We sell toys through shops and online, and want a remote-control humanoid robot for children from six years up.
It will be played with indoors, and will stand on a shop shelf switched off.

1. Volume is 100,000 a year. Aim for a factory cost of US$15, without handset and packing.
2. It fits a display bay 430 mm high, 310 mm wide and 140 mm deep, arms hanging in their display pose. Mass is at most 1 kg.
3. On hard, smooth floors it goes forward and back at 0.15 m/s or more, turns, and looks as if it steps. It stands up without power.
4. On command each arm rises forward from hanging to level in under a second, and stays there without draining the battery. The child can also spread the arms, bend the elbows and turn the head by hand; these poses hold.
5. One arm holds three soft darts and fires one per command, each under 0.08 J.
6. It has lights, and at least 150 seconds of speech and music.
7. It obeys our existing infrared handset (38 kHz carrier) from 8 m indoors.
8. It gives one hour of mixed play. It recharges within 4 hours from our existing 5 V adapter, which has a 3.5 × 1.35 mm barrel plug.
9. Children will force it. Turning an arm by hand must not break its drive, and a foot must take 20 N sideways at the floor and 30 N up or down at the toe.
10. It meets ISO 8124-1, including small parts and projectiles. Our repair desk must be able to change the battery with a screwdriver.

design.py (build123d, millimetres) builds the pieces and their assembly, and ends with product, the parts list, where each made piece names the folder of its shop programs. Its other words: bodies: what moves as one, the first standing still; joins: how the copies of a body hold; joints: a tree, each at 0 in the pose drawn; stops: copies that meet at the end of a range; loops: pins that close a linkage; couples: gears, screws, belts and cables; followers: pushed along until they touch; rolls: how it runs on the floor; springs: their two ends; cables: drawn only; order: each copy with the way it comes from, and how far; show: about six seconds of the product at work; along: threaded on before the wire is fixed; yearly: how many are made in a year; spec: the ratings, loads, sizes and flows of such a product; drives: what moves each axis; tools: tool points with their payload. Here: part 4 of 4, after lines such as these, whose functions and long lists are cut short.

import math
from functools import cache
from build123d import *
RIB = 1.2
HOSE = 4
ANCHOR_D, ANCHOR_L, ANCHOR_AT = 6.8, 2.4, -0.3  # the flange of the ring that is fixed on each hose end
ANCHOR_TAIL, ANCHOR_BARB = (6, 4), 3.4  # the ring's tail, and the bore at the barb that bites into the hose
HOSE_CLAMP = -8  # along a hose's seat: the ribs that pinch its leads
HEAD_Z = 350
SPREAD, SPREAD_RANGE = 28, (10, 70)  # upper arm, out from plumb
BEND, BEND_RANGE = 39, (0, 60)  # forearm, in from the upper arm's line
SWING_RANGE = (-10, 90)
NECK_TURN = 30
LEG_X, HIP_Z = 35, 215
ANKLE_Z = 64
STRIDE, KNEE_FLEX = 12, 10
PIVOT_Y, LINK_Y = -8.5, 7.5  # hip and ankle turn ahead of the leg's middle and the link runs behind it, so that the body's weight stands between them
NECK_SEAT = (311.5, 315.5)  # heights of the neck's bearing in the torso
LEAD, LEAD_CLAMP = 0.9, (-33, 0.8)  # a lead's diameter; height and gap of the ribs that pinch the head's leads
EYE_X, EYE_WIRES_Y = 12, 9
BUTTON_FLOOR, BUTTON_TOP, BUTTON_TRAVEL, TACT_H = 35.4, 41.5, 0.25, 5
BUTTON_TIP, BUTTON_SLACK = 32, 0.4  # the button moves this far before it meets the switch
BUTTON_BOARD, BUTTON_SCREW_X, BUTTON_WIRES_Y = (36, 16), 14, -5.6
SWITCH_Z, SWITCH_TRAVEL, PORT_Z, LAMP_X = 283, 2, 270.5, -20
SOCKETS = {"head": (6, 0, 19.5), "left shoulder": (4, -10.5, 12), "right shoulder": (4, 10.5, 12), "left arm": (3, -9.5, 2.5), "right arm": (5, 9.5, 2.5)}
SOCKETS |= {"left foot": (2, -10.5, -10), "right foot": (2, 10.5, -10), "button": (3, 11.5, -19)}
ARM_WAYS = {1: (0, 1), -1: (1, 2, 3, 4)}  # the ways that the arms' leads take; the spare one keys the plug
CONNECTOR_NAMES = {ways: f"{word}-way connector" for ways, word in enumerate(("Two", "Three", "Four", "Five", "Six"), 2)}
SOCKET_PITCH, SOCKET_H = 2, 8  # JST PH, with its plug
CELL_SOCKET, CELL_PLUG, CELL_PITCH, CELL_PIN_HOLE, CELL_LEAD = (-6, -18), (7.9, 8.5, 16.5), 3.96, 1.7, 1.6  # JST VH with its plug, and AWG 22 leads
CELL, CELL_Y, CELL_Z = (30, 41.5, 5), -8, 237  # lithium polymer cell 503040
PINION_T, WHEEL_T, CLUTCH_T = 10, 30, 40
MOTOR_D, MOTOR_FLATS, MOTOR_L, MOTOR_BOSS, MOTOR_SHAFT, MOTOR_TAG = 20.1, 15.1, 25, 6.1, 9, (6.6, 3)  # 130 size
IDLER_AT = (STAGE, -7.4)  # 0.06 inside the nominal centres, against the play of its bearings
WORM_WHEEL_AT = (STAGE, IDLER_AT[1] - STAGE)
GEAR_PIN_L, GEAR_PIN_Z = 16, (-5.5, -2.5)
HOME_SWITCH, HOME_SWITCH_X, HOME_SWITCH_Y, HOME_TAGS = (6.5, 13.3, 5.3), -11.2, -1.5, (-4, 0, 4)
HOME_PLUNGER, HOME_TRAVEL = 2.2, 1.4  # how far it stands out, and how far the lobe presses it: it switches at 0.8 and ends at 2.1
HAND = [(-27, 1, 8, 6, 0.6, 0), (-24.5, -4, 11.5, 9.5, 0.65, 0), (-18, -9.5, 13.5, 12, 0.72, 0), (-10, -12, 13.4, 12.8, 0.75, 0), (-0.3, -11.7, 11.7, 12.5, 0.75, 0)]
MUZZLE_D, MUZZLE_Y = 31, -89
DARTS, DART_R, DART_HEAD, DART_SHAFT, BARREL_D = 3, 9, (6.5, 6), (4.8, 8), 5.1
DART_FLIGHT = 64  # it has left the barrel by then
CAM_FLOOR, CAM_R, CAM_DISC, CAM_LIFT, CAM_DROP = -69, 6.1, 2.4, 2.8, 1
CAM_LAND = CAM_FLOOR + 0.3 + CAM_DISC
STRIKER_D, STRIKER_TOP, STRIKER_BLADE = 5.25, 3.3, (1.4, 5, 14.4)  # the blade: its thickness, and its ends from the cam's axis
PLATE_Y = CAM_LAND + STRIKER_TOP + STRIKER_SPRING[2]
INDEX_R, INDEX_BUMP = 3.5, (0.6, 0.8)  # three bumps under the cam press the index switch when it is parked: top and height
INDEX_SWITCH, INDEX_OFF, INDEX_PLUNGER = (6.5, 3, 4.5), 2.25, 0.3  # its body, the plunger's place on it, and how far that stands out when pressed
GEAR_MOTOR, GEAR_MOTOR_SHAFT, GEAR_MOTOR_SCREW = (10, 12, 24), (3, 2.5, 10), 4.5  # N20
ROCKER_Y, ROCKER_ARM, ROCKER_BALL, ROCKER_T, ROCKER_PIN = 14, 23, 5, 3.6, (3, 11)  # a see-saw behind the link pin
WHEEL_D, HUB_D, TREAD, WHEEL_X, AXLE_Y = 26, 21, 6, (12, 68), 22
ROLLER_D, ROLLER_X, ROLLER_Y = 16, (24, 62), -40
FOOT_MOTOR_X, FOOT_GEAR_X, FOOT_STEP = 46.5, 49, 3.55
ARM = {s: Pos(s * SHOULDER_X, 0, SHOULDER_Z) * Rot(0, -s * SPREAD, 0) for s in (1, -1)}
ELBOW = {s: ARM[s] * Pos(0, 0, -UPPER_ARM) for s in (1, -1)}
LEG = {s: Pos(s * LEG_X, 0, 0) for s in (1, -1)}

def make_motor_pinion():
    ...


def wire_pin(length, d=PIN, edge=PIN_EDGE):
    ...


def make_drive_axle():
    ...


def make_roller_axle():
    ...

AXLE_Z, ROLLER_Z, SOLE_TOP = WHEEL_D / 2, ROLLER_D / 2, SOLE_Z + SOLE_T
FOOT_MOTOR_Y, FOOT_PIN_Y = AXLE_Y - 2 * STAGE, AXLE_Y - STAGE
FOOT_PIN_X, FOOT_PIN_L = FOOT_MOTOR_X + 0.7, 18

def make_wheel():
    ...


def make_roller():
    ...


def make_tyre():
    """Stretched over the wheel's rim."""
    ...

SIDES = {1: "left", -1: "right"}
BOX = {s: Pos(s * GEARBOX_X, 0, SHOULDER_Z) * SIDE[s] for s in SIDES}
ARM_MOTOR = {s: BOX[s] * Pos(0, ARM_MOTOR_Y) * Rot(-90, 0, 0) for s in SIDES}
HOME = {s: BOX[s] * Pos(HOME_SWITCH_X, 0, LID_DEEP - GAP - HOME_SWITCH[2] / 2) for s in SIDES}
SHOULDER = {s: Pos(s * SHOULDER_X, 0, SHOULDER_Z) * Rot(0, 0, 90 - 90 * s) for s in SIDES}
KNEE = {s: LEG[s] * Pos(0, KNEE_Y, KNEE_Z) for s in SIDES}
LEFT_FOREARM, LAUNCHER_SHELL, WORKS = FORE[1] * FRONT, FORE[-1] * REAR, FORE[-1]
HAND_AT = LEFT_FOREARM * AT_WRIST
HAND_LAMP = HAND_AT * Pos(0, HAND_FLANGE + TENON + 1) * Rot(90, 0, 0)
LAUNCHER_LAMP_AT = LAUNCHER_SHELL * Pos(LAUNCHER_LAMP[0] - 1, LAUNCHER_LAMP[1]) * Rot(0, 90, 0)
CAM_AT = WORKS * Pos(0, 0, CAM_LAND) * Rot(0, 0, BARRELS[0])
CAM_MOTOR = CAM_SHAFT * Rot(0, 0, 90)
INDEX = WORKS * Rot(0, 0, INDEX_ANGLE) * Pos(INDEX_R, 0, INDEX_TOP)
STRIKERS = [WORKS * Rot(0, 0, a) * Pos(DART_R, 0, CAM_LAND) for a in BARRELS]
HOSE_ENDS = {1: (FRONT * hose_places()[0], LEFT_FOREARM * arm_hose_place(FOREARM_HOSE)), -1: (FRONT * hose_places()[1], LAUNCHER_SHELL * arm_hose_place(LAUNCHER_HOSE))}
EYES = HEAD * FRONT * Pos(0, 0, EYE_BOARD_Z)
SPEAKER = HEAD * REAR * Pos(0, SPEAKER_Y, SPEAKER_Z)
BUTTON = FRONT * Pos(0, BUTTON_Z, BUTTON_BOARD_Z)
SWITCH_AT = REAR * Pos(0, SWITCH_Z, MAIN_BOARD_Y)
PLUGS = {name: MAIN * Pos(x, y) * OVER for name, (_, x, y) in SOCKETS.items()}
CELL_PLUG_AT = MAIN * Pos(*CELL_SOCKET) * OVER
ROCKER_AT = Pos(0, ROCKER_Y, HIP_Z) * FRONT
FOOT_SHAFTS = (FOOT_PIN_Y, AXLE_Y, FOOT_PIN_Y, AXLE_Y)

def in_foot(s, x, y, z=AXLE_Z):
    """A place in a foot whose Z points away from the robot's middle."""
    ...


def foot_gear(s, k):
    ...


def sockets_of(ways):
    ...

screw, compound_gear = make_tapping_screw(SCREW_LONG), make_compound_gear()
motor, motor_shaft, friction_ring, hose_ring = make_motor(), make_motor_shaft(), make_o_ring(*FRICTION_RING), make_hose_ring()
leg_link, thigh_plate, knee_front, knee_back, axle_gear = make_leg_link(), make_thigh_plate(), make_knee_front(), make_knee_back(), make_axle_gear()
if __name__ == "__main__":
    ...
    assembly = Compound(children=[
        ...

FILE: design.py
        *[in_foot(s, FOOT_MOTOR_X, FOOT_MOTOR_Y) * motor_shaft for s in SIDES],  # Foot motor shaft
        *[in_foot(s, FOOT_GEAR_X - 0.6, FOOT_MOTOR_Y) * make_motor_pinion() for s in SIDES],  # Motor pinion
        *[in_foot(s, FOOT_PIN_X, FOOT_PIN_Y) * wire_pin(FOOT_PIN_L) for s in SIDES],  # Foot pin
        *[foot_gear(s, k) * compound_gear for s in SIDES for k in range(3)],  # Foot gear
        *[foot_gear(s, 3) * axle_gear for s in SIDES],  # Axle gear
        *[in_foot(s, WHEEL_X[0], AXLE_Y) * make_drive_axle() for s in SIDES],  # Drive axle
        *[in_foot(s, x, AXLE_Y) * make_wheel() for s in SIDES for x in WHEEL_X],  # Wheel
        *[in_foot(s, x, AXLE_Y) * make_tyre() for s in SIDES for x in WHEEL_X],  # Tyre
        *[in_foot(s, ROLLER_X[0], ROLLER_Y, ROLLER_Z) * make_roller_axle() for s in SIDES],  # Roller axle
        *[in_foot(s, x, ROLLER_Y, ROLLER_Z) * make_roller() for s in SIDES for x in ROLLER_X],  # Roller
    ])


# ---------------------------------------------------------------- The product

WHITE, RED, BLACK, SILVER_PAINT, RUBY = "#f4f4f6 plastic", "#c8101c plastic", "#1c1c1e plastic", "silver paint", "#5c0a10 plastic"
POM = "acetal (POM)"
UP, DOWN, AHEAD, BEHIND, ACROSS = [0, 0, 1], [0, 0, -1], [0, -1, 0], [0, 1, 0], [1, 0, 0]


def at(place, *point):
    return [round(v, 3) for v in (place * Pos(*point or (0, 0, 0))).position]


def way(place, *direction):
    return [round(v, 5) for v in (place * Pos(*direction or (0, 0, 1))).position - place.position]


def copies(name, count, first=1):
    return [f"{name}-{first + k}" for k in range(count)]


def of(s, *names, each=1):
    """One side's copies of pieces that both sides have; a name that starts small is that side's own piece."""
    return [copy for name in names for copy in ([f"{SIDES[s].title()} {name}-1"] if name[0].islower() else copies(name, each, 1 + each * (s < 0)))]


def one(*names):
    return [f"{name}-1" for name in names]


def made(material, finish, *names, **more):
    return {name: {"folder": name.lower().replace(" ", "_"), "material": material, "finish": finish, **more} for name in names}


def bought(what, *names, **more):
    return {name: {"bought": what, **more} for name in names}


def both(*names):
    return [f"{side.title()} {name}" for name in names for side in SIDES.values()]


MOTOR, CAM_DRIVE = "small brushed DC motor 130, 3.7 V, 13000 rpm, knurled 2 mm shaft", "N20 geared DC motor, 3 mm D output, 3 V, 30 rpm, 0.06 N m"
TACT, SLIDE, MICRO = "tactile switch 6 x 6 x 5, surface mount, 1.6 N", "board slide switch SS-12F, changeover, 12 V 0.1 A", "long-stroke microswitch of D2HW size, pin plunger, 12 V 1 A"
DETECTOR = "miniature detector microswitch 6.5 x 3 x 4.5, pin plunger, 1.2 stroke, 0.3 N, 5 V 10 mA"
MOTOR_THREADS = [{"male": False, "d": 1.6, "pitch": 0.35, "from": [s * GEAR_MOTOR_SCREW, 0, 0], "to": [s * GEAR_MOTOR_SCREW, 0, -2]} for s in SIDES]
pieces = {
    **made("ABS", WHITE, "Torso front", "Torso back", "Face shell", "Head back", "Forearm front", "Forearm back", "Launcher front", "Launcher back"),
    **made("ABS", WHITE, *both("arm front", "arm back", "thigh outer", "thigh inner", "shin outer", "shin inner", "shoe", "sole", "gear cover")),
    **made("ABS", RED, "Collar", "Rear collar", "Crest", "Nape", "Shoulder cap", "Rear shoulder cap", "Guard front", "Guard back", "Thigh plate", "Hose ring", *both("shin panel", "inner panel")),
    **made("ABS", SILVER_PAINT, "Shoulder drum", "Elbow drum", "Knee front", "Knee back", *both("hip drum", "ankle front", "ankle back")),
    **made("ABS", BLACK, "Muzzle", "Motor plate", "Button", "Switch cap", "Gear case", "Gear lid", "Leg link", "Pelvis"),
    **made("PC", RUBY, "Visor", "Ear", "Bezel"),
    **made("PC", RED, "Hand front", "Hand back"),
    **made(POM, "#ece8dc plastic", "Worm", "Clutch gear", "Clutch collar", "Output shaft", "Motor pinion", "Axle gear", "Cam", "Rocker", "Wheel", "Roller"),
    **made(POM, "#ece8dc plastic", "Worm wheel", "Idler gear", "Foot gear", folder="compound_gear"),
    **made("PA6", "#ece8dc plastic", "Striker"),
    **made("TPE", "red rubber", "Dart"),
    **made("TPE", "grey rubber", "Tyre"),
    **made("spring steel", "steel", "Clutch spring", "Striker spring"),
    **made("stainless steel 304", "steel", "Hip pin", "Link pin", "Rocker pin", "Ankle pin", "Drive axle", "Roller axle"),
    **made("FR4", "green", "Main board", "Eye board", "Button board"),
    **bought("TAPPING 2.6x8", *(f"{name} screw" for name in ("Torso", "Button", "Board", "Head", "Eye", "Gearbox", "Clutch", "Arm", "Forearm", "Launcher", "Plate", "Thigh", "Shin", "Ankle", "Cover", "Sole"))),
    **bought("ISO7045 M1.6x3", "Motor screw"),
    **bought(f"ISO2338 2x{GEAR_PIN_L}", "Gear pin"),
    **bought(f"ISO2338 2x{FOOT_PIN_L}", "Foot pin"),
    **bought("DIN6799 3.2", "Hip clip"),
    **bought("ORING 16x1.5", "Neck ring"),
    **bought("ORING 15x2", "Shoulder ring", "Elbow ring", "Knee ring"),
    **bought("LED 3", "Hand lamp", finish="red"),
    **bought("LED 5", "Launcher lamp", finish="red"),
    **bought("red 3 mm LED on a 4 mm spacer, 2 V 20 mA", "Power lamp", material="epoxy", finish="red", grams=0.15),
    **bought(MOTOR, "Arm motor", "Foot motor", material="steel", finish="zinc steel", grams=16.6),
    **bought(MOTOR, "Arm motor shaft", "Foot motor shaft", material="steel", finish="steel", grams=0.27),
    **bought(CAM_DRIVE, "Cam motor", material="steel", finish="zinc steel", grams=9.2, threads=MOTOR_THREADS),
    **bought(CAM_DRIVE, "Cam motor shaft", material="steel", finish="steel", grams=0.75),
    **bought("lithium polymer pouch cell 503040, 3.7 V, 600 mAh, 10 C (6 A), with a 7 A protection board that has its own thermistor", "Cell", material="foil pouch, lithium polymer", finish="silver foil", grams=12.8),
    **bought("film loudspeaker, 28 mm, 8 ohm 0.5 W", "Speaker", material="zinc steel", finish="zinc steel", grams=5.5),
    **bought(TACT, "Tact switch", "Tact plunger", material="pbt", finish="black plastic", grams=0.12),
    **bought(SLIDE, "Main switch", material="zinc steel", finish="zinc steel", grams=0.37),
    **bought(SLIDE, "Switch lever", material="pom", finish="black plastic", grams=0.04),
    **bought(MICRO, "Home switch", material="pbt", finish="black plastic", grams=0.5),
    **bought(MICRO, "Home plunger", material="pbt", finish="red plastic", grams=0.01),
    **bought(DETECTOR, "Index switch", material="pbt", finish="black plastic", grams=0.15),
    **bought(DETECTOR, "Index plunger", material="pbt", finish="white plastic", grams=0.005),
    **bought("JST VH 3.96 socket with plug, 2-way, 10 A", "Cell connector", material="nylon", finish="white plastic", grams=1),
    **bought("DC barrel socket 3.5 x 1.35, upright, for boards, 12 V 1 A", "Charging socket", material="pbt", finish="black plastic", grams=0.6),
    **{name: {"bought": f"JST PH 2.0 socket with plug, {ways}-way, 2 A", "material": "nylon", "finish": "white plastic", "grams": ways * 0.12} for ways, name in CONNECTOR_NAMES.items()},
}

CONNECTORS = [copy for ways, name in CONNECTOR_NAMES.items() for copy in copies(name, len(sockets_of(ways)))] + one("Cell connector")
FOREARM_HALVES = {1: one("Forearm front", "Forearm back"), -1: one("Launcher front", "Launcher back")}
bodies = {
    "torso": one("Torso front"),
    "head": one("Face shell", "Head back", "Visor", "Crest", "Nape", "Eye board", "Speaker", "Neck ring") + copies("Ear", 2) + copies("Eye screw", 2) + copies("Head screw", 3),
    "button": one("Button"),
    "tact plunger": one("Tact plunger"),
    "main switch": one("Switch lever", "Switch cap"),
    "rocker": one("Rocker"),
    "cam": one("Cam", "Cam motor shaft"),
    "index plunger": one("Index plunger"),
    "left forearm": FOREARM_HALVES[1] + one("Guard front", "Guard back", "Hand front", "Hand back", "Hand lamp", "Elbow ring") + ["Hose ring-2"] + copies("Forearm screw", 2),
    "right forearm": FOREARM_HALVES[-1] + one("Launcher lamp", "Muzzle", "Motor plate", "Cam motor", "Index switch") + ["Elbow ring-2", "Hose ring-4"] + copies("Motor screw", 2) + copies("Launcher screw", 3) + copies("Plate screw", DARTS) + copies("Striker spring", DARTS),
}
STRAIGHT = {f"{side} knee": 0 for side in SIDES.values()}  # it walks with its knees on their stops, where the friction rings keep them
FIRED = {f"dart {k + 1}": DART_FLIGHT for k in range(DARTS)}
joints, stops, loops, couples, followers, springs, drives = [], [], [], [], [], [], []
joins = [one(*pair) + [how] for *pair, how in [
    ("Collar", "Torso front", "glue"), ("Rear collar", "Torso back", "glue"), ("Bezel", "Torso front", "glue"), ("Switch cap", "Switch lever", "press"),
    ("Tact switch", "Button board", "solder"), ("Main switch", "Main board", "solder"), ("Charging socket", "Main board", "solder"), ("Power lamp", "Main board", "solder"),
    ("Visor", "Face shell", "glue"), ("Crest", "Face shell", "glue"), ("Nape", "Head back", "glue"), ("Speaker", "Head back", "glue"),
    ("Guard front", "Forearm front", "glue"), ("Guard back", "Forearm back", "glue"), ("Hand front", "Hand back", "glue"), ("Hand lamp", "Hand front", "glue"),
    ("Launcher lamp", "Launcher front", "glue"), ("Cam", "Cam motor shaft", "press"), ("Hip pin", "Pelvis", "press"), ("Link pin", "Pelvis", "press"), ("Rocker pin", "Pelvis", "press"),
    ("Index switch", "Muzzle", "glue"),
]] + [[connector, "Main board-1", "solder"] for connector in CONNECTORS]


def joint(name, on, moves, place, axis, span=None, ends=None, kind="hinge", **more):
    """A joint through a place's origin; ends: the two copies that meet at both ends of its range."""
    joints.append({"name": name, "type": kind, "on": on, "moves": moves, "at": at(place), "axis": axis, **({"range": list(span)} if span else {}), **more})
    stops.extend({"joint": name, "at": end, "between": ends} for end in (span if ends else ()))


def geared(follows, drive, ratio, follower, driver):
    couples.append({"follows": follows, "drive": drive, "ratio": ratio, "between": [follower, driver]})


joint("neck", "torso", "head", Pos(0, 0, NECK_SEAT[1]), UP, (-NECK_TURN, NECK_TURN), one("Head back", "Torso back"), holds_by=one("Neck ring", "Torso front"))
joint("button", "torso", "button", BUTTON, BEHIND, (0, BUTTON_SLACK + BUTTON_TRAVEL), kind="slide", holds_by="hand")
joint("tact plunger", "torso", "tact plunger", BUTTON, BEHIND, (0, BUTTON_TRAVEL), kind="slide")
joint("main switch", "torso", "main switch", SWITCH_AT, way(SWITCH_AT, 1, 0, 0), (0, SWITCH_TRAVEL), one("Switch lever", "Main switch"), kind="slide")
followers.append({"joint": "tact plunger", "between": one("Tact plunger", "Button"), "toward": -1})
joint("rocker", "torso", "rocker", ROCKER_AT, BEHIND)

for s, side in SIDES.items():
    out, foot_gears = [s, 0, 0], of(s, "Foot gear", each=3)
    (shaft, worm_copy, worm_wheel, idler, clutch, output), drum_copy = of(s, "Arm motor shaft", "Worm", "Worm wheel", "Idler gear", "Clutch gear", "Output shaft"), of(s, "Shoulder drum", each=2)[0]
    bodies |= {f"{side} {name}": held for name, held in {
        "arm rotor": [shaft, worm_copy],
        "worm wheel": [worm_wheel],
        "idler": [idler],
        "home plunger": of(s, "Home plunger"),
        "shoulder": [clutch, output] + of(s, "Clutch spring", "Clutch collar", "Clutch screw") + of(s, "Shoulder drum", each=2),  # the gear slips on the shaft at 0.21 N m
        "upper arm": of(s, "arm front", "arm back", "Shoulder cap", "Rear shoulder cap", "Shoulder ring") + of(s, "Arm screw", "Elbow drum", each=2),
        "thigh": of(s, "hip drum", "thigh outer", "thigh inner", "Thigh plate", "Knee front", "Knee back") + of(s, "Thigh screw", each=2),
        "link": of(s, "Leg link"),
        "shin": of(s, "shin outer", "shin inner", "shin panel", "inner panel", "Knee ring") + of(s, "Shin screw", each=2),
        "foot": of(s, "ankle front", "ankle back", "Ankle pin", "shoe", "sole", "gear cover", "Foot motor", "Foot pin") + of(s, "Ankle screw", "Cover screw", each=2) + of(s, "Sole screw", each=3),
        "foot rotor": of(s, "Foot motor shaft", "Motor pinion"),
        **{f"foot gear {k + 1}": [copy] for k, copy in enumerate(foot_gears)},
        "wheels": of(s, "Drive axle", "Axle gear") + of(s, "Wheel", "Tyre", each=2),
        "rollers": of(s, "Roller axle") + of(s, "Roller", each=2),
    }.items()}
    pressed = [(worm_copy, shaft), of(s, "Ankle pin", "ankle back"), of(s, "Motor pinion", "Foot motor shaft"), of(s, "Axle gear", "Drive axle")]
    pressed += [[copy, *of(s, host)] for name, host in (("Wheel", "Drive axle"), ("Roller", "Roller axle")) for copy in of(s, name, each=2)]
    pressed += zip(of(s, "Tyre", each=2), of(s, "Wheel", each=2))
    panels = [("Shoulder cap", "arm front"), ("Rear shoulder cap", "arm back"), ("Thigh plate", "thigh outer"), ("shin panel", "shin outer"), ("inner panel", "shin inner")]
    glued = [of(s, *pair) for pair in panels] + [of(s, "Shoulder drum", each=2), of(s, "Elbow drum", each=2), of(s, "Knee front", "Knee back")]
    glued += [of(s, name, "thigh outer") for name in ("hip drum", "Knee front")]
    joins += [[*pair, "press"] for pair in pressed] + [pair + ["glue"] for pair in glued] + [of(s, "Hip clip") + ["Link pin-1", "snap"]]

    # Shoulder: worm 30, then 3 and 4 to 1; the arm homes backward, and its lugs stop it inside the home switch's 11 degrees. The spread and the elbow are set by hand against an O-ring.
    joint(f"{side} swing", "torso", f"{side} shoulder", SHOULDER[s], [-1, 0, 0], SWING_RANGE)
    stops += [{"joint": f"{side} swing", "at": end, "between": [drum_copy, half]} for end, half in zip(SWING_RANGE, one("Torso front", "Torso back"))]
    joint(f"{side} idler", "torso", f"{side} idler", BOX[s] * Pos(*IDLER_AT), [-1, 0, 0])
    joint(f"{side} worm wheel", "torso", f"{side} worm wheel", BOX[s] * Pos(*WORM_WHEEL_AT), [-1, 0, 0])
    joint(f"{side} arm rotor", "torso", f"{side} arm rotor", ARM_MOTOR[s], UP)
    joint(f"{side} home plunger", "torso", f"{side} home plunger", HOME[s], way(HOME[s], 1, 0, 0), (HOME_TRAVEL - 2.1, HOME_TRAVEL), kind="slide")
    joint(f"{side} spread", f"{side} shoulder", f"{side} upper arm", ARM[s], [0, -s, 0], [a - SPREAD for a in SPREAD_RANGE], holds_by=of(s, "Shoulder ring") + [drum_copy], after={f"{side} elbow": BEND_RANGE[0] - BEND})
    joint(f"{side} elbow", f"{side} upper arm", f"{side} forearm", ELBOW[s], [0, s, 0], [a - BEND for a in BEND_RANGE], holds_by=of(s, "Elbow ring") + of(s, "Elbow drum", each=2)[:1], after={f"{side} spread": SPREAD_RANGE[1] - SPREAD})
    geared(f"{side} idler", f"{side} swing", -CLUTCH_T / PINION_T, idler, clutch)
    geared(f"{side} worm wheel", f"{side} idler", -WHEEL_T / PINION_T, worm_wheel, idler)
    geared(f"{side} arm rotor", f"{side} worm wheel", -s * WHEEL_T, worm_copy, worm_wheel)
    followers.append({"joint": f"{side} home plunger", "between": of(s, "Home plunger", "Output shaft"), "toward": 1})
    drives.append({"joint": f"{side} swing", "by": of(s, "Arm motor", "Arm motor shaft"), "rated": 0.12, "peak": 0.21, "speed": 170})

    # Leg: a parallelogram; the rocker sends the other leg the other way.
    # A knee is set with the robot picked up, since bending it tips that foot's toe down by up to 4.5 degrees
    joint(f"{side} hip", "torso", f"{side} thigh", LEG[s] * Pos(0, PIVOT_Y, HIP_Z), [-1, 0, 0], (-STRIDE, STRIDE), of(s, "hip drum") + one("Link pin"), holds_by="load", after=STRAIGHT)
    joint(f"{side} knee", f"{side} thigh", f"{side} shin", KNEE[s], ACROSS, (0, KNEE_FLEX), holds_by=of(s, "Knee ring", "Knee front"), lifted=True, after={f"{SIDES[-s]} knee": 0, f"{side} hip": 0})
    joint(f"{side} ankle", f"{side} shin", f"{side} foot", LEG[s] * Pos(0, PIVOT_Y, ANKLE_Z), ACROSS)
    joint(f"{side} link", "torso", f"{side} link", LEG[s] * Pos(0, LINK_Y, HIP_Z), [-1, 0, 0])
    loops.append({"between": [f"{side} link", f"{side} foot"], "at": [s * LEG_X, LINK_Y, ANKLE_Z], "axis": ACROSS})
    loops.append({"between": [f"{side} thigh", "rocker"], "type": "slot", "at": [s * ROCKER_ARM, ROCKER_Y, HIP_Z], "axis": ACROSS, "along": [s * (PIVOT_Y - ROCKER_Y) / ROCKER_ARM, 1, 0]})

    # Foot: four stages of 3 to 1
    train = [("wheels", AXLE_Y, of(s, "Axle gear")[0]), *((f"foot gear {k + 1}", FOOT_SHAFTS[k], foot_gears[k]) for k in (2, 1, 0)), ("foot rotor", FOOT_MOTOR_Y, of(s, "Motor pinion")[0])]
    for name, y, _ in train:
        joint(f"{side} {name}", f"{side} foot", f"{side} {name}", in_foot(s, FOOT_GEAR_X, y), ACROSS)
    for (slow, _, large), (fast, _, small) in zip(train, train[1:]):
        geared(f"{side} {fast}", f"{side} {slow}", -WHEEL_T / PINION_T, small, large)
    joint(f"{side} rollers", f"{side} foot", f"{side} rollers", in_foot(s, ROLLER_X[0], ROLLER_Y, ROLLER_Z), ACROSS)
    drives.append({"joint": f"{side} wheels", "by": of(s, "Foot motor", "Foot motor shaft"), "rated": 0.035, "peak": 0.1, "speed": 780})

# Launcher: one turn of the cam fires the three darts; the index switch closes 16 degrees before each parked place, and the controller stops the cam there
joint("cam", "right forearm", "cam", CAM_AT, way(WORKS), after=FIRED)
joint("index plunger", "right forearm", "index plunger", INDEX, way(WORKS), (-0.4, INDEX_BUMP[1]), kind="slide")
followers.append({"joint": "index plunger", "between": one("Index plunger", "Cam"), "toward": 1})
drives.append({"joint": "cam", "by": one("Cam motor", "Cam motor shaft"), "rated": 0.06, "peak": 0.22, "speed": 180})
for k, place in enumerate(STRIKERS, 1):
    bodies |= {f"striker {k}": [f"Striker-{k}"], f"dart {k}": [f"Dart-{k}"]}
    joint(f"striker {k}", "right forearm", f"striker {k}", place, way(WORKS), (-CAM_DROP, CAM_LIFT), kind="slide")
    joint(f"dart {k}", "right forearm", f"dart {k}", place, way(WORKS, 0, 0, -1), (0, DART_FLIGHT), kind="slide", comes_out=True, holds_by=[f"Dart-{k}", "Muzzle-1"])
    followers.append({"joint": f"striker {k}", "between": [f"Striker-{k}", "Cam-1"], "toward": -1})
    springs.append({"copy": f"Striker spring-{k}", "from": [f"striker {k}", at(place, 0, 0, STRIKER_TOP)], "to": ["right forearm", at(place, 0, 0, PLATE_Y - CAM_LAND)]})


def put(held, source=None, travel=30, **more):
    return {"put": held, **({"from": source, "travel": travel} if source else {}), **more}


def group(name, *steps):
    return {"group": name, "steps": list(steps)}


def shoulder_steps(s):
    side, out, back = SIDES[s], [s, 0, 0], [-s, 0, 0]
    return [
        group(f"{side} worm drive", put(of(s, "Arm motor", "Arm motor shaft")), put(of(s, "Worm"), UP, 15)),
        group(f"{side} clutch", put(of(s, "Output shaft")), *(put(of(s, name), back, 20) for name in ("Clutch gear", "Clutch spring", "Clutch collar", "Clutch screw"))),
        group(f"{side} gearbox", put(of(s, "Gear case")), put(of(s, "Gear pin", each=2), out), put([f"@{side} worm drive"], out), put(of(s, "Worm wheel"), out), put(of(s, "Idler gear"), out),
              put([f"@{side} clutch"], out), put(of(s, "Home switch", "Home plunger"), out), put(of(s, "Gear lid"), out), put(of(s, "Gearbox screw", each=2), out)),
    ]


def arm_steps(s, inside, outside):
    """An arm is built lying on its front halves, from the forearm up, and then takes its gearbox."""
    side, (front, back) = SIDES[s], FOREARM_HALVES[s]
    drums = {name: of(s, f"{name.title()} drum", each=2) for name in ("shoulder", "elbow")}
    return [
        group(f"{side} elbow drum", put(drums["elbow"][:1]), put(drums["elbow"][1:], way(ELBOW[s], -1, 0, 0))),
        group(f"{side} shoulder drum", put(drums["shoulder"][:1]), put(drums["shoulder"][1:], DOWN)),
        group(f"{side} forearm back", put([back]), put(of(s, "Elbow ring"), AHEAD)),
        group(f"{side} arm back", put(of(s, "arm back")), put(of(s, "Shoulder ring"), AHEAD), put(of(s, "Rear shoulder cap"), BEHIND)),
        group(f"{side} arm", put([front]), *inside, put(of(s, "Hose ring", each=2)[1:], BEHIND), put([f"@{side} elbow drum"], BEHIND, 50), put([f"@{side} forearm back"], BEHIND, 40), *outside,
              put(of(s, "arm front"), AHEAD, 40), put([f"@{side} shoulder drum"], BEHIND, 50), put([f"@{side} arm back"], BEHIND, 40), put(of(s, "Arm screw", each=2), BEHIND, 45),
              put(of(s, "Shoulder cap"), AHEAD), put([f"@{side} gearbox"], [-s, 0, 0])),
    ]


def leg_steps(s):
    side, out, back = SIDES[s], [s, 0, 0], [-s, 0, 0]
    gears, wheels, tyres, rollers = of(s, "Foot gear", each=3), *(of(s, name, each=2) for name in ("Wheel", "Tyre", "Roller"))
    return [
        group(f"{side} foot drive", put(of(s, "Foot motor", "Foot motor shaft")), put(of(s, "Motor pinion"), out, 15)),
        group(f"{side} layshaft", put(of(s, "Foot pin")), put(gears[:1], back, 15), put(gears[2:], out, 15)),
        group(f"{side} axle", put(of(s, "Drive axle")), put(of(s, "Axle gear"), out, 20), put(gears[1:2], back, 50), put(wheels[:1], back, 10), put(wheels[1:], out, 10), put(tyres[:1], back, 10), put(tyres[1:], out, 10)),
        group(f"{side} gear train", put([f"@{side} foot drive"]), put([f"@{side} layshaft"], BEHIND, 15), put([f"@{side} axle"], BEHIND, 20)),
        group(f"{side} rollers", put(of(s, "Roller axle")), put(rollers[:1], back, 10), put(rollers[1:], out, 10)),
        group(f"{side} ankle", put(of(s, "ankle back")), put(of(s, "Leg link"), AHEAD), put(of(s, "Ankle pin"), out, 35)),
        group(f"{side} inner shin", put(of(s, "shin inner")), put(of(s, "Knee ring"), out)),
        group(f"{side} leg", put(of(s, "sole")), *(put([f"@{side} {name}"], UP) for name in ("gear train", "rollers")), put(of(s, "gear cover"), UP), put(of(s, "Cover screw", each=2), UP),
              put(of(s, "shoe"), UP, 40), put(of(s, "Sole screw", each=3), DOWN), put(of(s, "ankle front"), AHEAD, 60), put([f"@{side} ankle"], BEHIND, 60), put(of(s, "Ankle screw", each=2), BEHIND, 40),
              put(of(s, "Knee back"), BEHIND), put(of(s, "Knee front"), AHEAD), put(of(s, "shin outer"), out), put([f"@{side} inner shin"], back), put(of(s, "Shin screw", each=2), back),
              put(of(s, "shin panel"), out), put(of(s, "inner panel"), back), put(of(s, "hip drum"), UP), put(of(s, "thigh outer"), out), put(of(s, "thigh inner"), back),
              put(of(s, "Thigh screw", each=2), back), put(of(s, "Thigh plate"), AHEAD)),
    ]


ALONG, AGAINST = way(WORKS), way(WORKS, 0, 0, -1)
order = [
    *(step for s in SIDES for step in shoulder_steps(s) + leg_steps(s)),
    group("hand", put(one("Hand front")), put(one("Hand lamp"), BEHIND, 20), put(one("Hand back"), BEHIND, 20)),
    group("muzzle", put(one("Muzzle")), put(one("Index switch", "Index plunger"), ALONG)),
    group("works", put(one("Motor plate")), put(one("Cam motor", "Cam motor shaft"), ALONG, 15), put(copies("Motor screw", 2), AGAINST), put(copies("Striker spring", DARTS), AGAINST),
          put(copies("Striker", DARTS), AGAINST), put(one("Cam"), AGAINST), put(["@muzzle"], AGAINST, 45), put(copies("Plate screw", DARTS), ALONG, 50)),
    *arm_steps(1, [put(["@hand"], BEHIND)], [put(copies("Forearm screw", 2), BEHIND, 45), put(one("Guard front"), AHEAD), put(one("Guard back"), BEHIND)]),
    *arm_steps(-1, [put(["@works"], BEHIND, 40), put(one("Launcher lamp"), BEHIND)], [put(copies("Launcher screw", 3), BEHIND, 45)]),
    group("head back", put(one("Head back")), put(one("Speaker"), AHEAD, 40), put(one("Nape"), BEHIND, 40)),
    group("head", put(one("Face shell")), put(one("Visor"), BEHIND, 45), put(one("Eye board"), BEHIND, 40), put(copies("Eye screw", 2), BEHIND, 40), put(copies("Ear", 2), BEHIND, 40),
          put(["@head back"], BEHIND, 40), put(copies("Head screw", 3), BEHIND, 45), put(one("Crest"), AHEAD, 45), put(one("Neck ring"), in_place="opened")),
    group("legs", put(one("Pelvis")), put(one("Hip pin", "Link pin"), ACROSS, 70), put(one("Rocker"), DOWN, 20), put(one("Rocker pin"), BEHIND, 15),
          *(put([f"@{side} leg"], [s, 0, 0]) for s, side in SIDES.items()), put(copies("Hip clip", 2), BEHIND)),
    group("button board", put(one("Button board")), put(one("Tact switch", "Tact plunger"), AHEAD, 10)),
    group("main board", put(one("Main board")), put(CONNECTORS, AHEAD, 20), put(one("Main switch", "Switch lever"), BEHIND, 15), put(one("Charging socket", "Power lamp"), BEHIND, 15), put(one("Switch cap"), BEHIND, 10)),
    group("back", put(one("Torso back")), put(["@main board"], AHEAD, 60), put(copies("Board screw", 4), AHEAD, 40), put(one("Rear collar"), UP, 15)),
    put(one("Torso front")), put(one("Bezel"), AHEAD, 15), put(one("Collar"), AHEAD, 45), put(one("Button"), BEHIND, 50), put(["@button board"], BEHIND, 50), put(copies("Button screw", 2), BEHIND, 40),
    *(put([f"@{name}"], BEHIND, 80) for name in ("legs", "left arm", "right arm", "head")),
    put(one("Cell"), BEHIND, 50), put(["Hose ring-1", "Hose ring-3"], BEHIND), put(["@back"], BEHIND, 60), put(copies("Torso screw", 5), BEHIND, 60),
    put(copies("Dart", DARTS), AGAINST, DART_FLIGHT),
]

# Rails
#   BAT  3.7 V from the 10 C cell, through AWG 22 leads and a 10 A plug: 0.6 A in mixed play, 4.2 A with every motor stalled
#        charged at 0.21 A from 5 V at the charging socket, behind a resettable fuse, a clamp diode and a series diode
#   VCC  BAT behind the main switch's two 4 A transistors and a 3 A resettable fuse: opening the switch stops every drive
# A 130 motor (3.1 ohm) takes 0.15 to 0.3 A running, and 0.9 A stalled through bridge, fuse and leads; its own 0.35 A resettable fuse then cuts it off in seconds
# Loads and inputs, each on its own keyed connector of the main board: feet 2 ways, hand lamp and button 3 (VCC, signal, ground), shoulders 4, launcher 5, head 6
#   shoulder motors  U4 (MX1508, 1.5 A a channel), with the home switches on two inputs: the shoulder leads
#   foot motors      U5 (MX1508, 1.5 A a channel): the foot leads, down through hip drum, knee and ankle
#   cam motor        Q2 with a freewheel diode, 0.1 A; launcher lamp and index switch on the controller, all three on one VCC lead: through the right hose
#   hand lamp        on the controller: through the left hose
#   speaker          U3 (voice chip with 170 s of speech and music); eye lamps and infrared receiver on the controller: the head lead, through the neck
#   chest button     an input that wakes the controller: the button lead
# The arms' leads run on inside the PVC hoses: they are drawn through, and the rings fixed, before their plugs are crimped on
# The leads are cut 60 longer than they are laid here, so that the back comes off before they are unplugged
cables = []


def cable(d, finish, route, start=None, end=None):
    """A cable through (body, point) pairs; it leaves and arrives along start and end."""
    points = [Vector(point) for _, point in route]
    ways = [(c - b).normalized() + (b - a).normalized() for a, b, c in zip(points, points[1:], points[2:])]
    ways = [Vector(start or points[1] - points[0]), *ways, Vector(end or points[-1] - points[-2])]
    if d == HOSE:  # it runs straight through its seats
        ways[1], ways[-2] = ways[0], ways[-1]
    cables.append({"d": d, "finish": finish, "through": [[body, [round(v, 2) for v in point], [round(v, 3) for v in heading.normalized()]] for (body, _), point, heading in zip(route, points, ways)]})


def leads(starts, route, ends, start=AHEAD, end=None):
    """A red and a black lead side by side; starts and ends give each its own (body, point) pairs."""
    for finish, beside, first, last in zip(("red pvc", "black pvc"), (1, -1), starts, ends):
        cable(LEAD, finish, first + [(body, Vector(point) + Vector(0.33, 0.33, 0.1) * beside) for body, point in route] + last, start, end)


def on(body, *points, s=1, place=Pos()):
    return [(body, at(place, s * x, y, z)) for x, y, z in points]


def pins(name, first=0):
    """Two neighbouring ways of a connector."""
    return [on("torso", (SOCKET_PITCH * (k - (SOCKETS[name][0] - 1) / 2), 0, SOCKET_H - 1.5), place=PLUGS[name]) for k in (first, first + 1)]


def hose_lead(body, end, lane, aside=0):
    """From a hose's end through the clamp behind it, where the leads lie side by side."""
    return on(body, (HOSE_END, 0.45 * lane, 0.3 * (-1) ** round(lane + 0.5)), *[(x, 1.05 * lane + aside, 0) for x in (HOSE_CLAMP + RIB + 0.4, HOSE_CLAMP - 0.4)], place=end)


HOSE_END = ANCHOR_AT - ANCHOR_TAIL[1]
for finish, side in (("red pvc", 1), ("black pvc", -1)):
    plug, x = on("torso", (-side * CELL_PITCH / 2, 0, CELL_PLUG[2] - 1.5), place=CELL_PLUG_AT), side * CELL_LEAD * 0.6
    loop = on("torso", (x + 6.4, 8, 256), (x + 4, 2, 252), (x, 8, 247.4), (x, 19, 248.6), (x, 24.6, 244.4), (x, 19.5, 239.6), (x, CELL_Y + CELL[1] / 2, CELL_Z + CELL[2] / 2))
    cable(CELL_LEAD, finish, plug + loop, AHEAD, AHEAD)
leads(pins("button", 1), on("torso", (-4, 10, 253), (0, -12, 249)), [on("torso", (x, BUTTON_WIRES_Y, 0), place=BUTTON) for x in (-1.8, 1.8)], end=AHEAD)
head_ends = [("speaker", x) for x in (2.5, -2.5)] + [("eyes", x) for x in (-5.4, -1.8, 1.8, 5.4)]

for k, (to, x) in enumerate(head_ends):  # side by side through the neck's clamp
    lane, (first, _) = 1.1 * (2.5 - k), pins("head", k)
    up_neck = on("torso", (1.8 * lane, 13, 295), (1.2 * lane, 2.5, 303)) + on("head", (lane, 0, 312), (lane, 0, HEAD_Z + LEAD_CLAMP[0] + RIB / 2), (lane, 0, 323))
    if to == "speaker":
        cable(LEAD, ("red pvc", "black pvc")[k % 2], first + up_neck + on("head", (lane, 10, 341)) + on("head", (x, -9.2, -3.7), place=SPEAKER), AHEAD, BEHIND)
    else:
        cable(LEAD, ("red pvc", "black pvc")[k % 2], first + up_neck + on("head", (0.4 * x, 2 - 1.5 * k, 340), (x, -9, 355)) + on("head", (x, EYE_WIRES_Y, 0), place=EYES), AHEAD, AHEAD)

HOSE_GRIP = [(HOSE_END, 0, 0), (3.4, 0, 0)]
HOSE_LOOPS = {
    1: on("torso", (63.5, 0, 235), (70, 0, 218)) + on("left forearm", (74, -1, 185), (79, -6, 152), (93, -17, 143), (110, -27, 153), (125.5, -21.5, 171), (127.5, -4.5, 184.5)),
    -1: on("torso", (-63, 1, 233.5), (-65, 1.5, 218)) + on("right forearm", (-64, -1, 188), (-71, -7, 150), (-95, -14, 136), (-123, -16, 143), (-139, -11, 161), (-141, -3, 180)),
}
for s, side in SIDES.items():
    (near, far), forearm_body, tag = HOSE_ENDS[s], f"{side} forearm", -MOTOR_L - MOTOR_TAG[1]
    cable(HOSE, "black pvc", on("torso", *HOSE_GRIP, place=near) + HOSE_LOOPS[s] + on(forearm_body, *HOSE_GRIP[::-1], place=far), way(near, 1, 0, 0), way(far, -1, 0, 0))
    ways = len(ARM_WAYS[s])
    for k, pin in enumerate(ARM_WAYS[s]):
        lane = k - (ways - 1) / 2
        to_hose = on("torso", (12.5 + lane, 14, 271), (15 + lane, 14, 260 + lane), (25, 16.5, 251 + lane), (35, 15, 249.4 + lane), (38.4, 5, 249.6 + lane), s=s)
        cable(LEAD, "red pvc" if k == (0 if s > 0 else ways - 1) else "black pvc", pins(f"{side} arm", pin)[0] + to_hose + hose_lead("torso", near, s * lane)[::-1], AHEAD, way(near, 1, 0, 0))
    leads(pins(f"{side} shoulder", 2), on("torso", (14, 11, 281), (14.5, 13, 262), (21, 16, 249), (25.6, 16, 238), (25.8, 12, 233.8), s=s), [on("torso", (x, 0, tag + 0.3), place=ARM_MOTOR[s]) for x in (MOTOR_TAG[0], -MOTOR_TAG[0])])
    over_box = on("torso", (10, 12, 290), (15, 2, 302), s=s) + on("torso", (0, 16.5, 0), (-7, 16.5, 10), (-17, 13, 11.3), (-24, 8, 11.3), place=BOX[s])
    leads(pins(f"{side} shoulder"), over_box, [on("torso", (-HOME_SWITCH[0] - 3.3, HOME_SWITCH_Y + y, 0), place=HOME[s]) for y in HOME_TAGS[:2]])
    down_leg = on("torso", (12, 16, 260), (19, 17.5, 250), (22, 16, 239), s=s) + on(f"{side} thigh", (25.7, 6, 230), (26.3, 1, 221), (26.4, 0, 213), (27, -1, 206), (32, -5, 197), (35, -8, 180), (35, -8, 157), (35, -3, 149), (35, -2.5, 140), s=s)
    down_leg += on(f"{side} shin", (35, -3, 118), (35, -8, 100), (35, -8, 85), s=s) + on(f"{side} foot", (35, -2.5, 74), (35, -1, 50), (35, -1, 32), (29, -1, 25.2), (19.5, 0, 23.4), (15.6, 1, 18), s=s)
    leads(pins(f"{side} foot"), down_leg, [on(f"{side} foot", (x, 0.6, tag + 0.3), place=in_foot(s, FOOT_MOTOR_X, FOOT_MOTOR_Y)) for x in (MOTOR_TAG[0], -MOTOR_TAG[0])])

(_, left_end), (_, right_end) = HOSE_ENDS.values()
for finish, side in (("red pvc", 1), ("black pvc", -1)):
    route = on("left forearm", (7.4 + side, -34.5, 0), (5.6 + 0.6 * side, -40, 0), (3.5 + side, -45.5, 0), place=LEFT_FOREARM) + on("left forearm", (side * 1.25, 0, -3.8), place=HAND_LAMP)
    cable(LEAD, finish, hose_lead("left forearm", left_end, -side / 2) + route, way(left_end, -1, 0, 0))


def in_launcher(*points):
    return on("right forearm", *points, place=WORKS)


def index_lead(x, beside):
    """From the launcher's side, between a barrel and a post, to a tag of the index switch."""
    under = -INDEX_SWITCH[2] - 2.3
    into = on("right forearm", (3.6, 0, under - 1.6 + 2 * beside), (x - INDEX_OFF + 1.6, 0, under - 2.6 + 2 * beside), (x - INDEX_OFF, 0, under), place=INDEX)
    return in_launcher((-17.6, 3.6, -58 + 2 * beside), (-12.6, 0.6, -65 + 2 * beside), (-8.4, 1.2, -71 + beside)) + into


motor_tags = [on("right forearm", (x, 0, -GEAR_MOTOR[2] - 2), place=CAM_MOTOR) for x in (4, -4)]
lamp_legs = [on("right forearm", (x, 0, -3.6), place=LAUNCHER_LAMP_AT) for x in (1.25, -1.25)]
FROM_HOSE = [
    in_launcher((-20.5, 2, -39), (-18.4, 4.4, -48)) + index_lead(-1.8, -0.4),
    in_launcher((-19.5, 0, -35), (-15, 0, -41), (-17.6, -2, -48)) + lamp_legs[0],
    in_launcher((-20, 0.6, -33.4), (-15.6, 1, -28), (-9, 1.5, -23), (0, 2, -22.6)) + motor_tags[1],
    in_launcher((-20.4, -0.6, -32.6), (-16, -1, -27), (-9, -1, -23.4)) + motor_tags[0],
]
for k, route in enumerate(FROM_HOSE):  # index, lamp, motor, and the VCC lead
    cable(LEAD, "black pvc" if k < 3 else "red pvc", hose_lead("right forearm", right_end, k - 1.5, -0.8) + route, way(right_end, -1, 0, 0))
cable(LEAD, "red pvc", motor_tags[0] + in_launcher((-10, 1, -27), (-15, 3, -40), (-17.4, 2.4, -49)) + lamp_legs[1])
cable(LEAD, "red pvc", lamp_legs[1] + index_lead(1.8, 0.4))

product = {
    "name": "Remote-control humanoid toy robot",
    "yearly": 100000,
    "pieces": pieces,
    "bodies": bodies,
    "joins": joins,
    "joints": joints,
    "stops": stops,
    "loops": loops,
    "couples": couples,
    "followers": followers,
    "springs": springs,
    "drives": drives,
    "tools": [{"on": "Muzzle-1", "at": at(WORKS, 0, 0, MUZZLE_Y), "payload_kg": 0.001}, {"on": "Hand front-1", "at": at(HAND_AT, 0, HAND[0][0], 0), "payload_kg": 0}],
    "rolls": {"along": AHEAD, "wheels": [[f"{side} {name}", copy] for s, side in SIDES.items() for name, piece in (("wheels", "Tyre"), ("rollers", "Roller")) for copy in of(s, piece, each=2)[:1]]},
    "cables": cables,
    "order": order,
    "show": [
        {"light": True, "seconds": 0.4},
        {"move": {**STRAIGHT, "roll": 60, "left hip": 10, "right swing": 35, "left swing": -10, "neck": -20}, "seconds": 0.9},
        {"move": {**STRAIGHT, "roll": 140, "left hip": -10, "right swing": -10, "left swing": 35, "neck": 20}, "seconds": 1.1},
        {"move": {**STRAIGHT, "roll": 180, "left hip": 0, "right swing": 90, "left swing": 0, "neck": 0, "right elbow": -20}, "seconds": 1.2},
        *({"move": move, "seconds": seconds, "steady": True} for k in range(DARTS) for move, seconds in (({"cam": 120 * k + 80}, 0.4), ({"cam": 120 * (k + 1), f"dart {k + 1}": DART_FLIGHT}, 0.25))),
        {"move": {"right swing": 0, "left swing": 90, "left spread": 25, "left elbow": -30}, "seconds": 1.2},
    ],
    "spec": {"size": [260, 120, 390], "grams": 855, "volts": 3.7, "run_hours": 1},
}
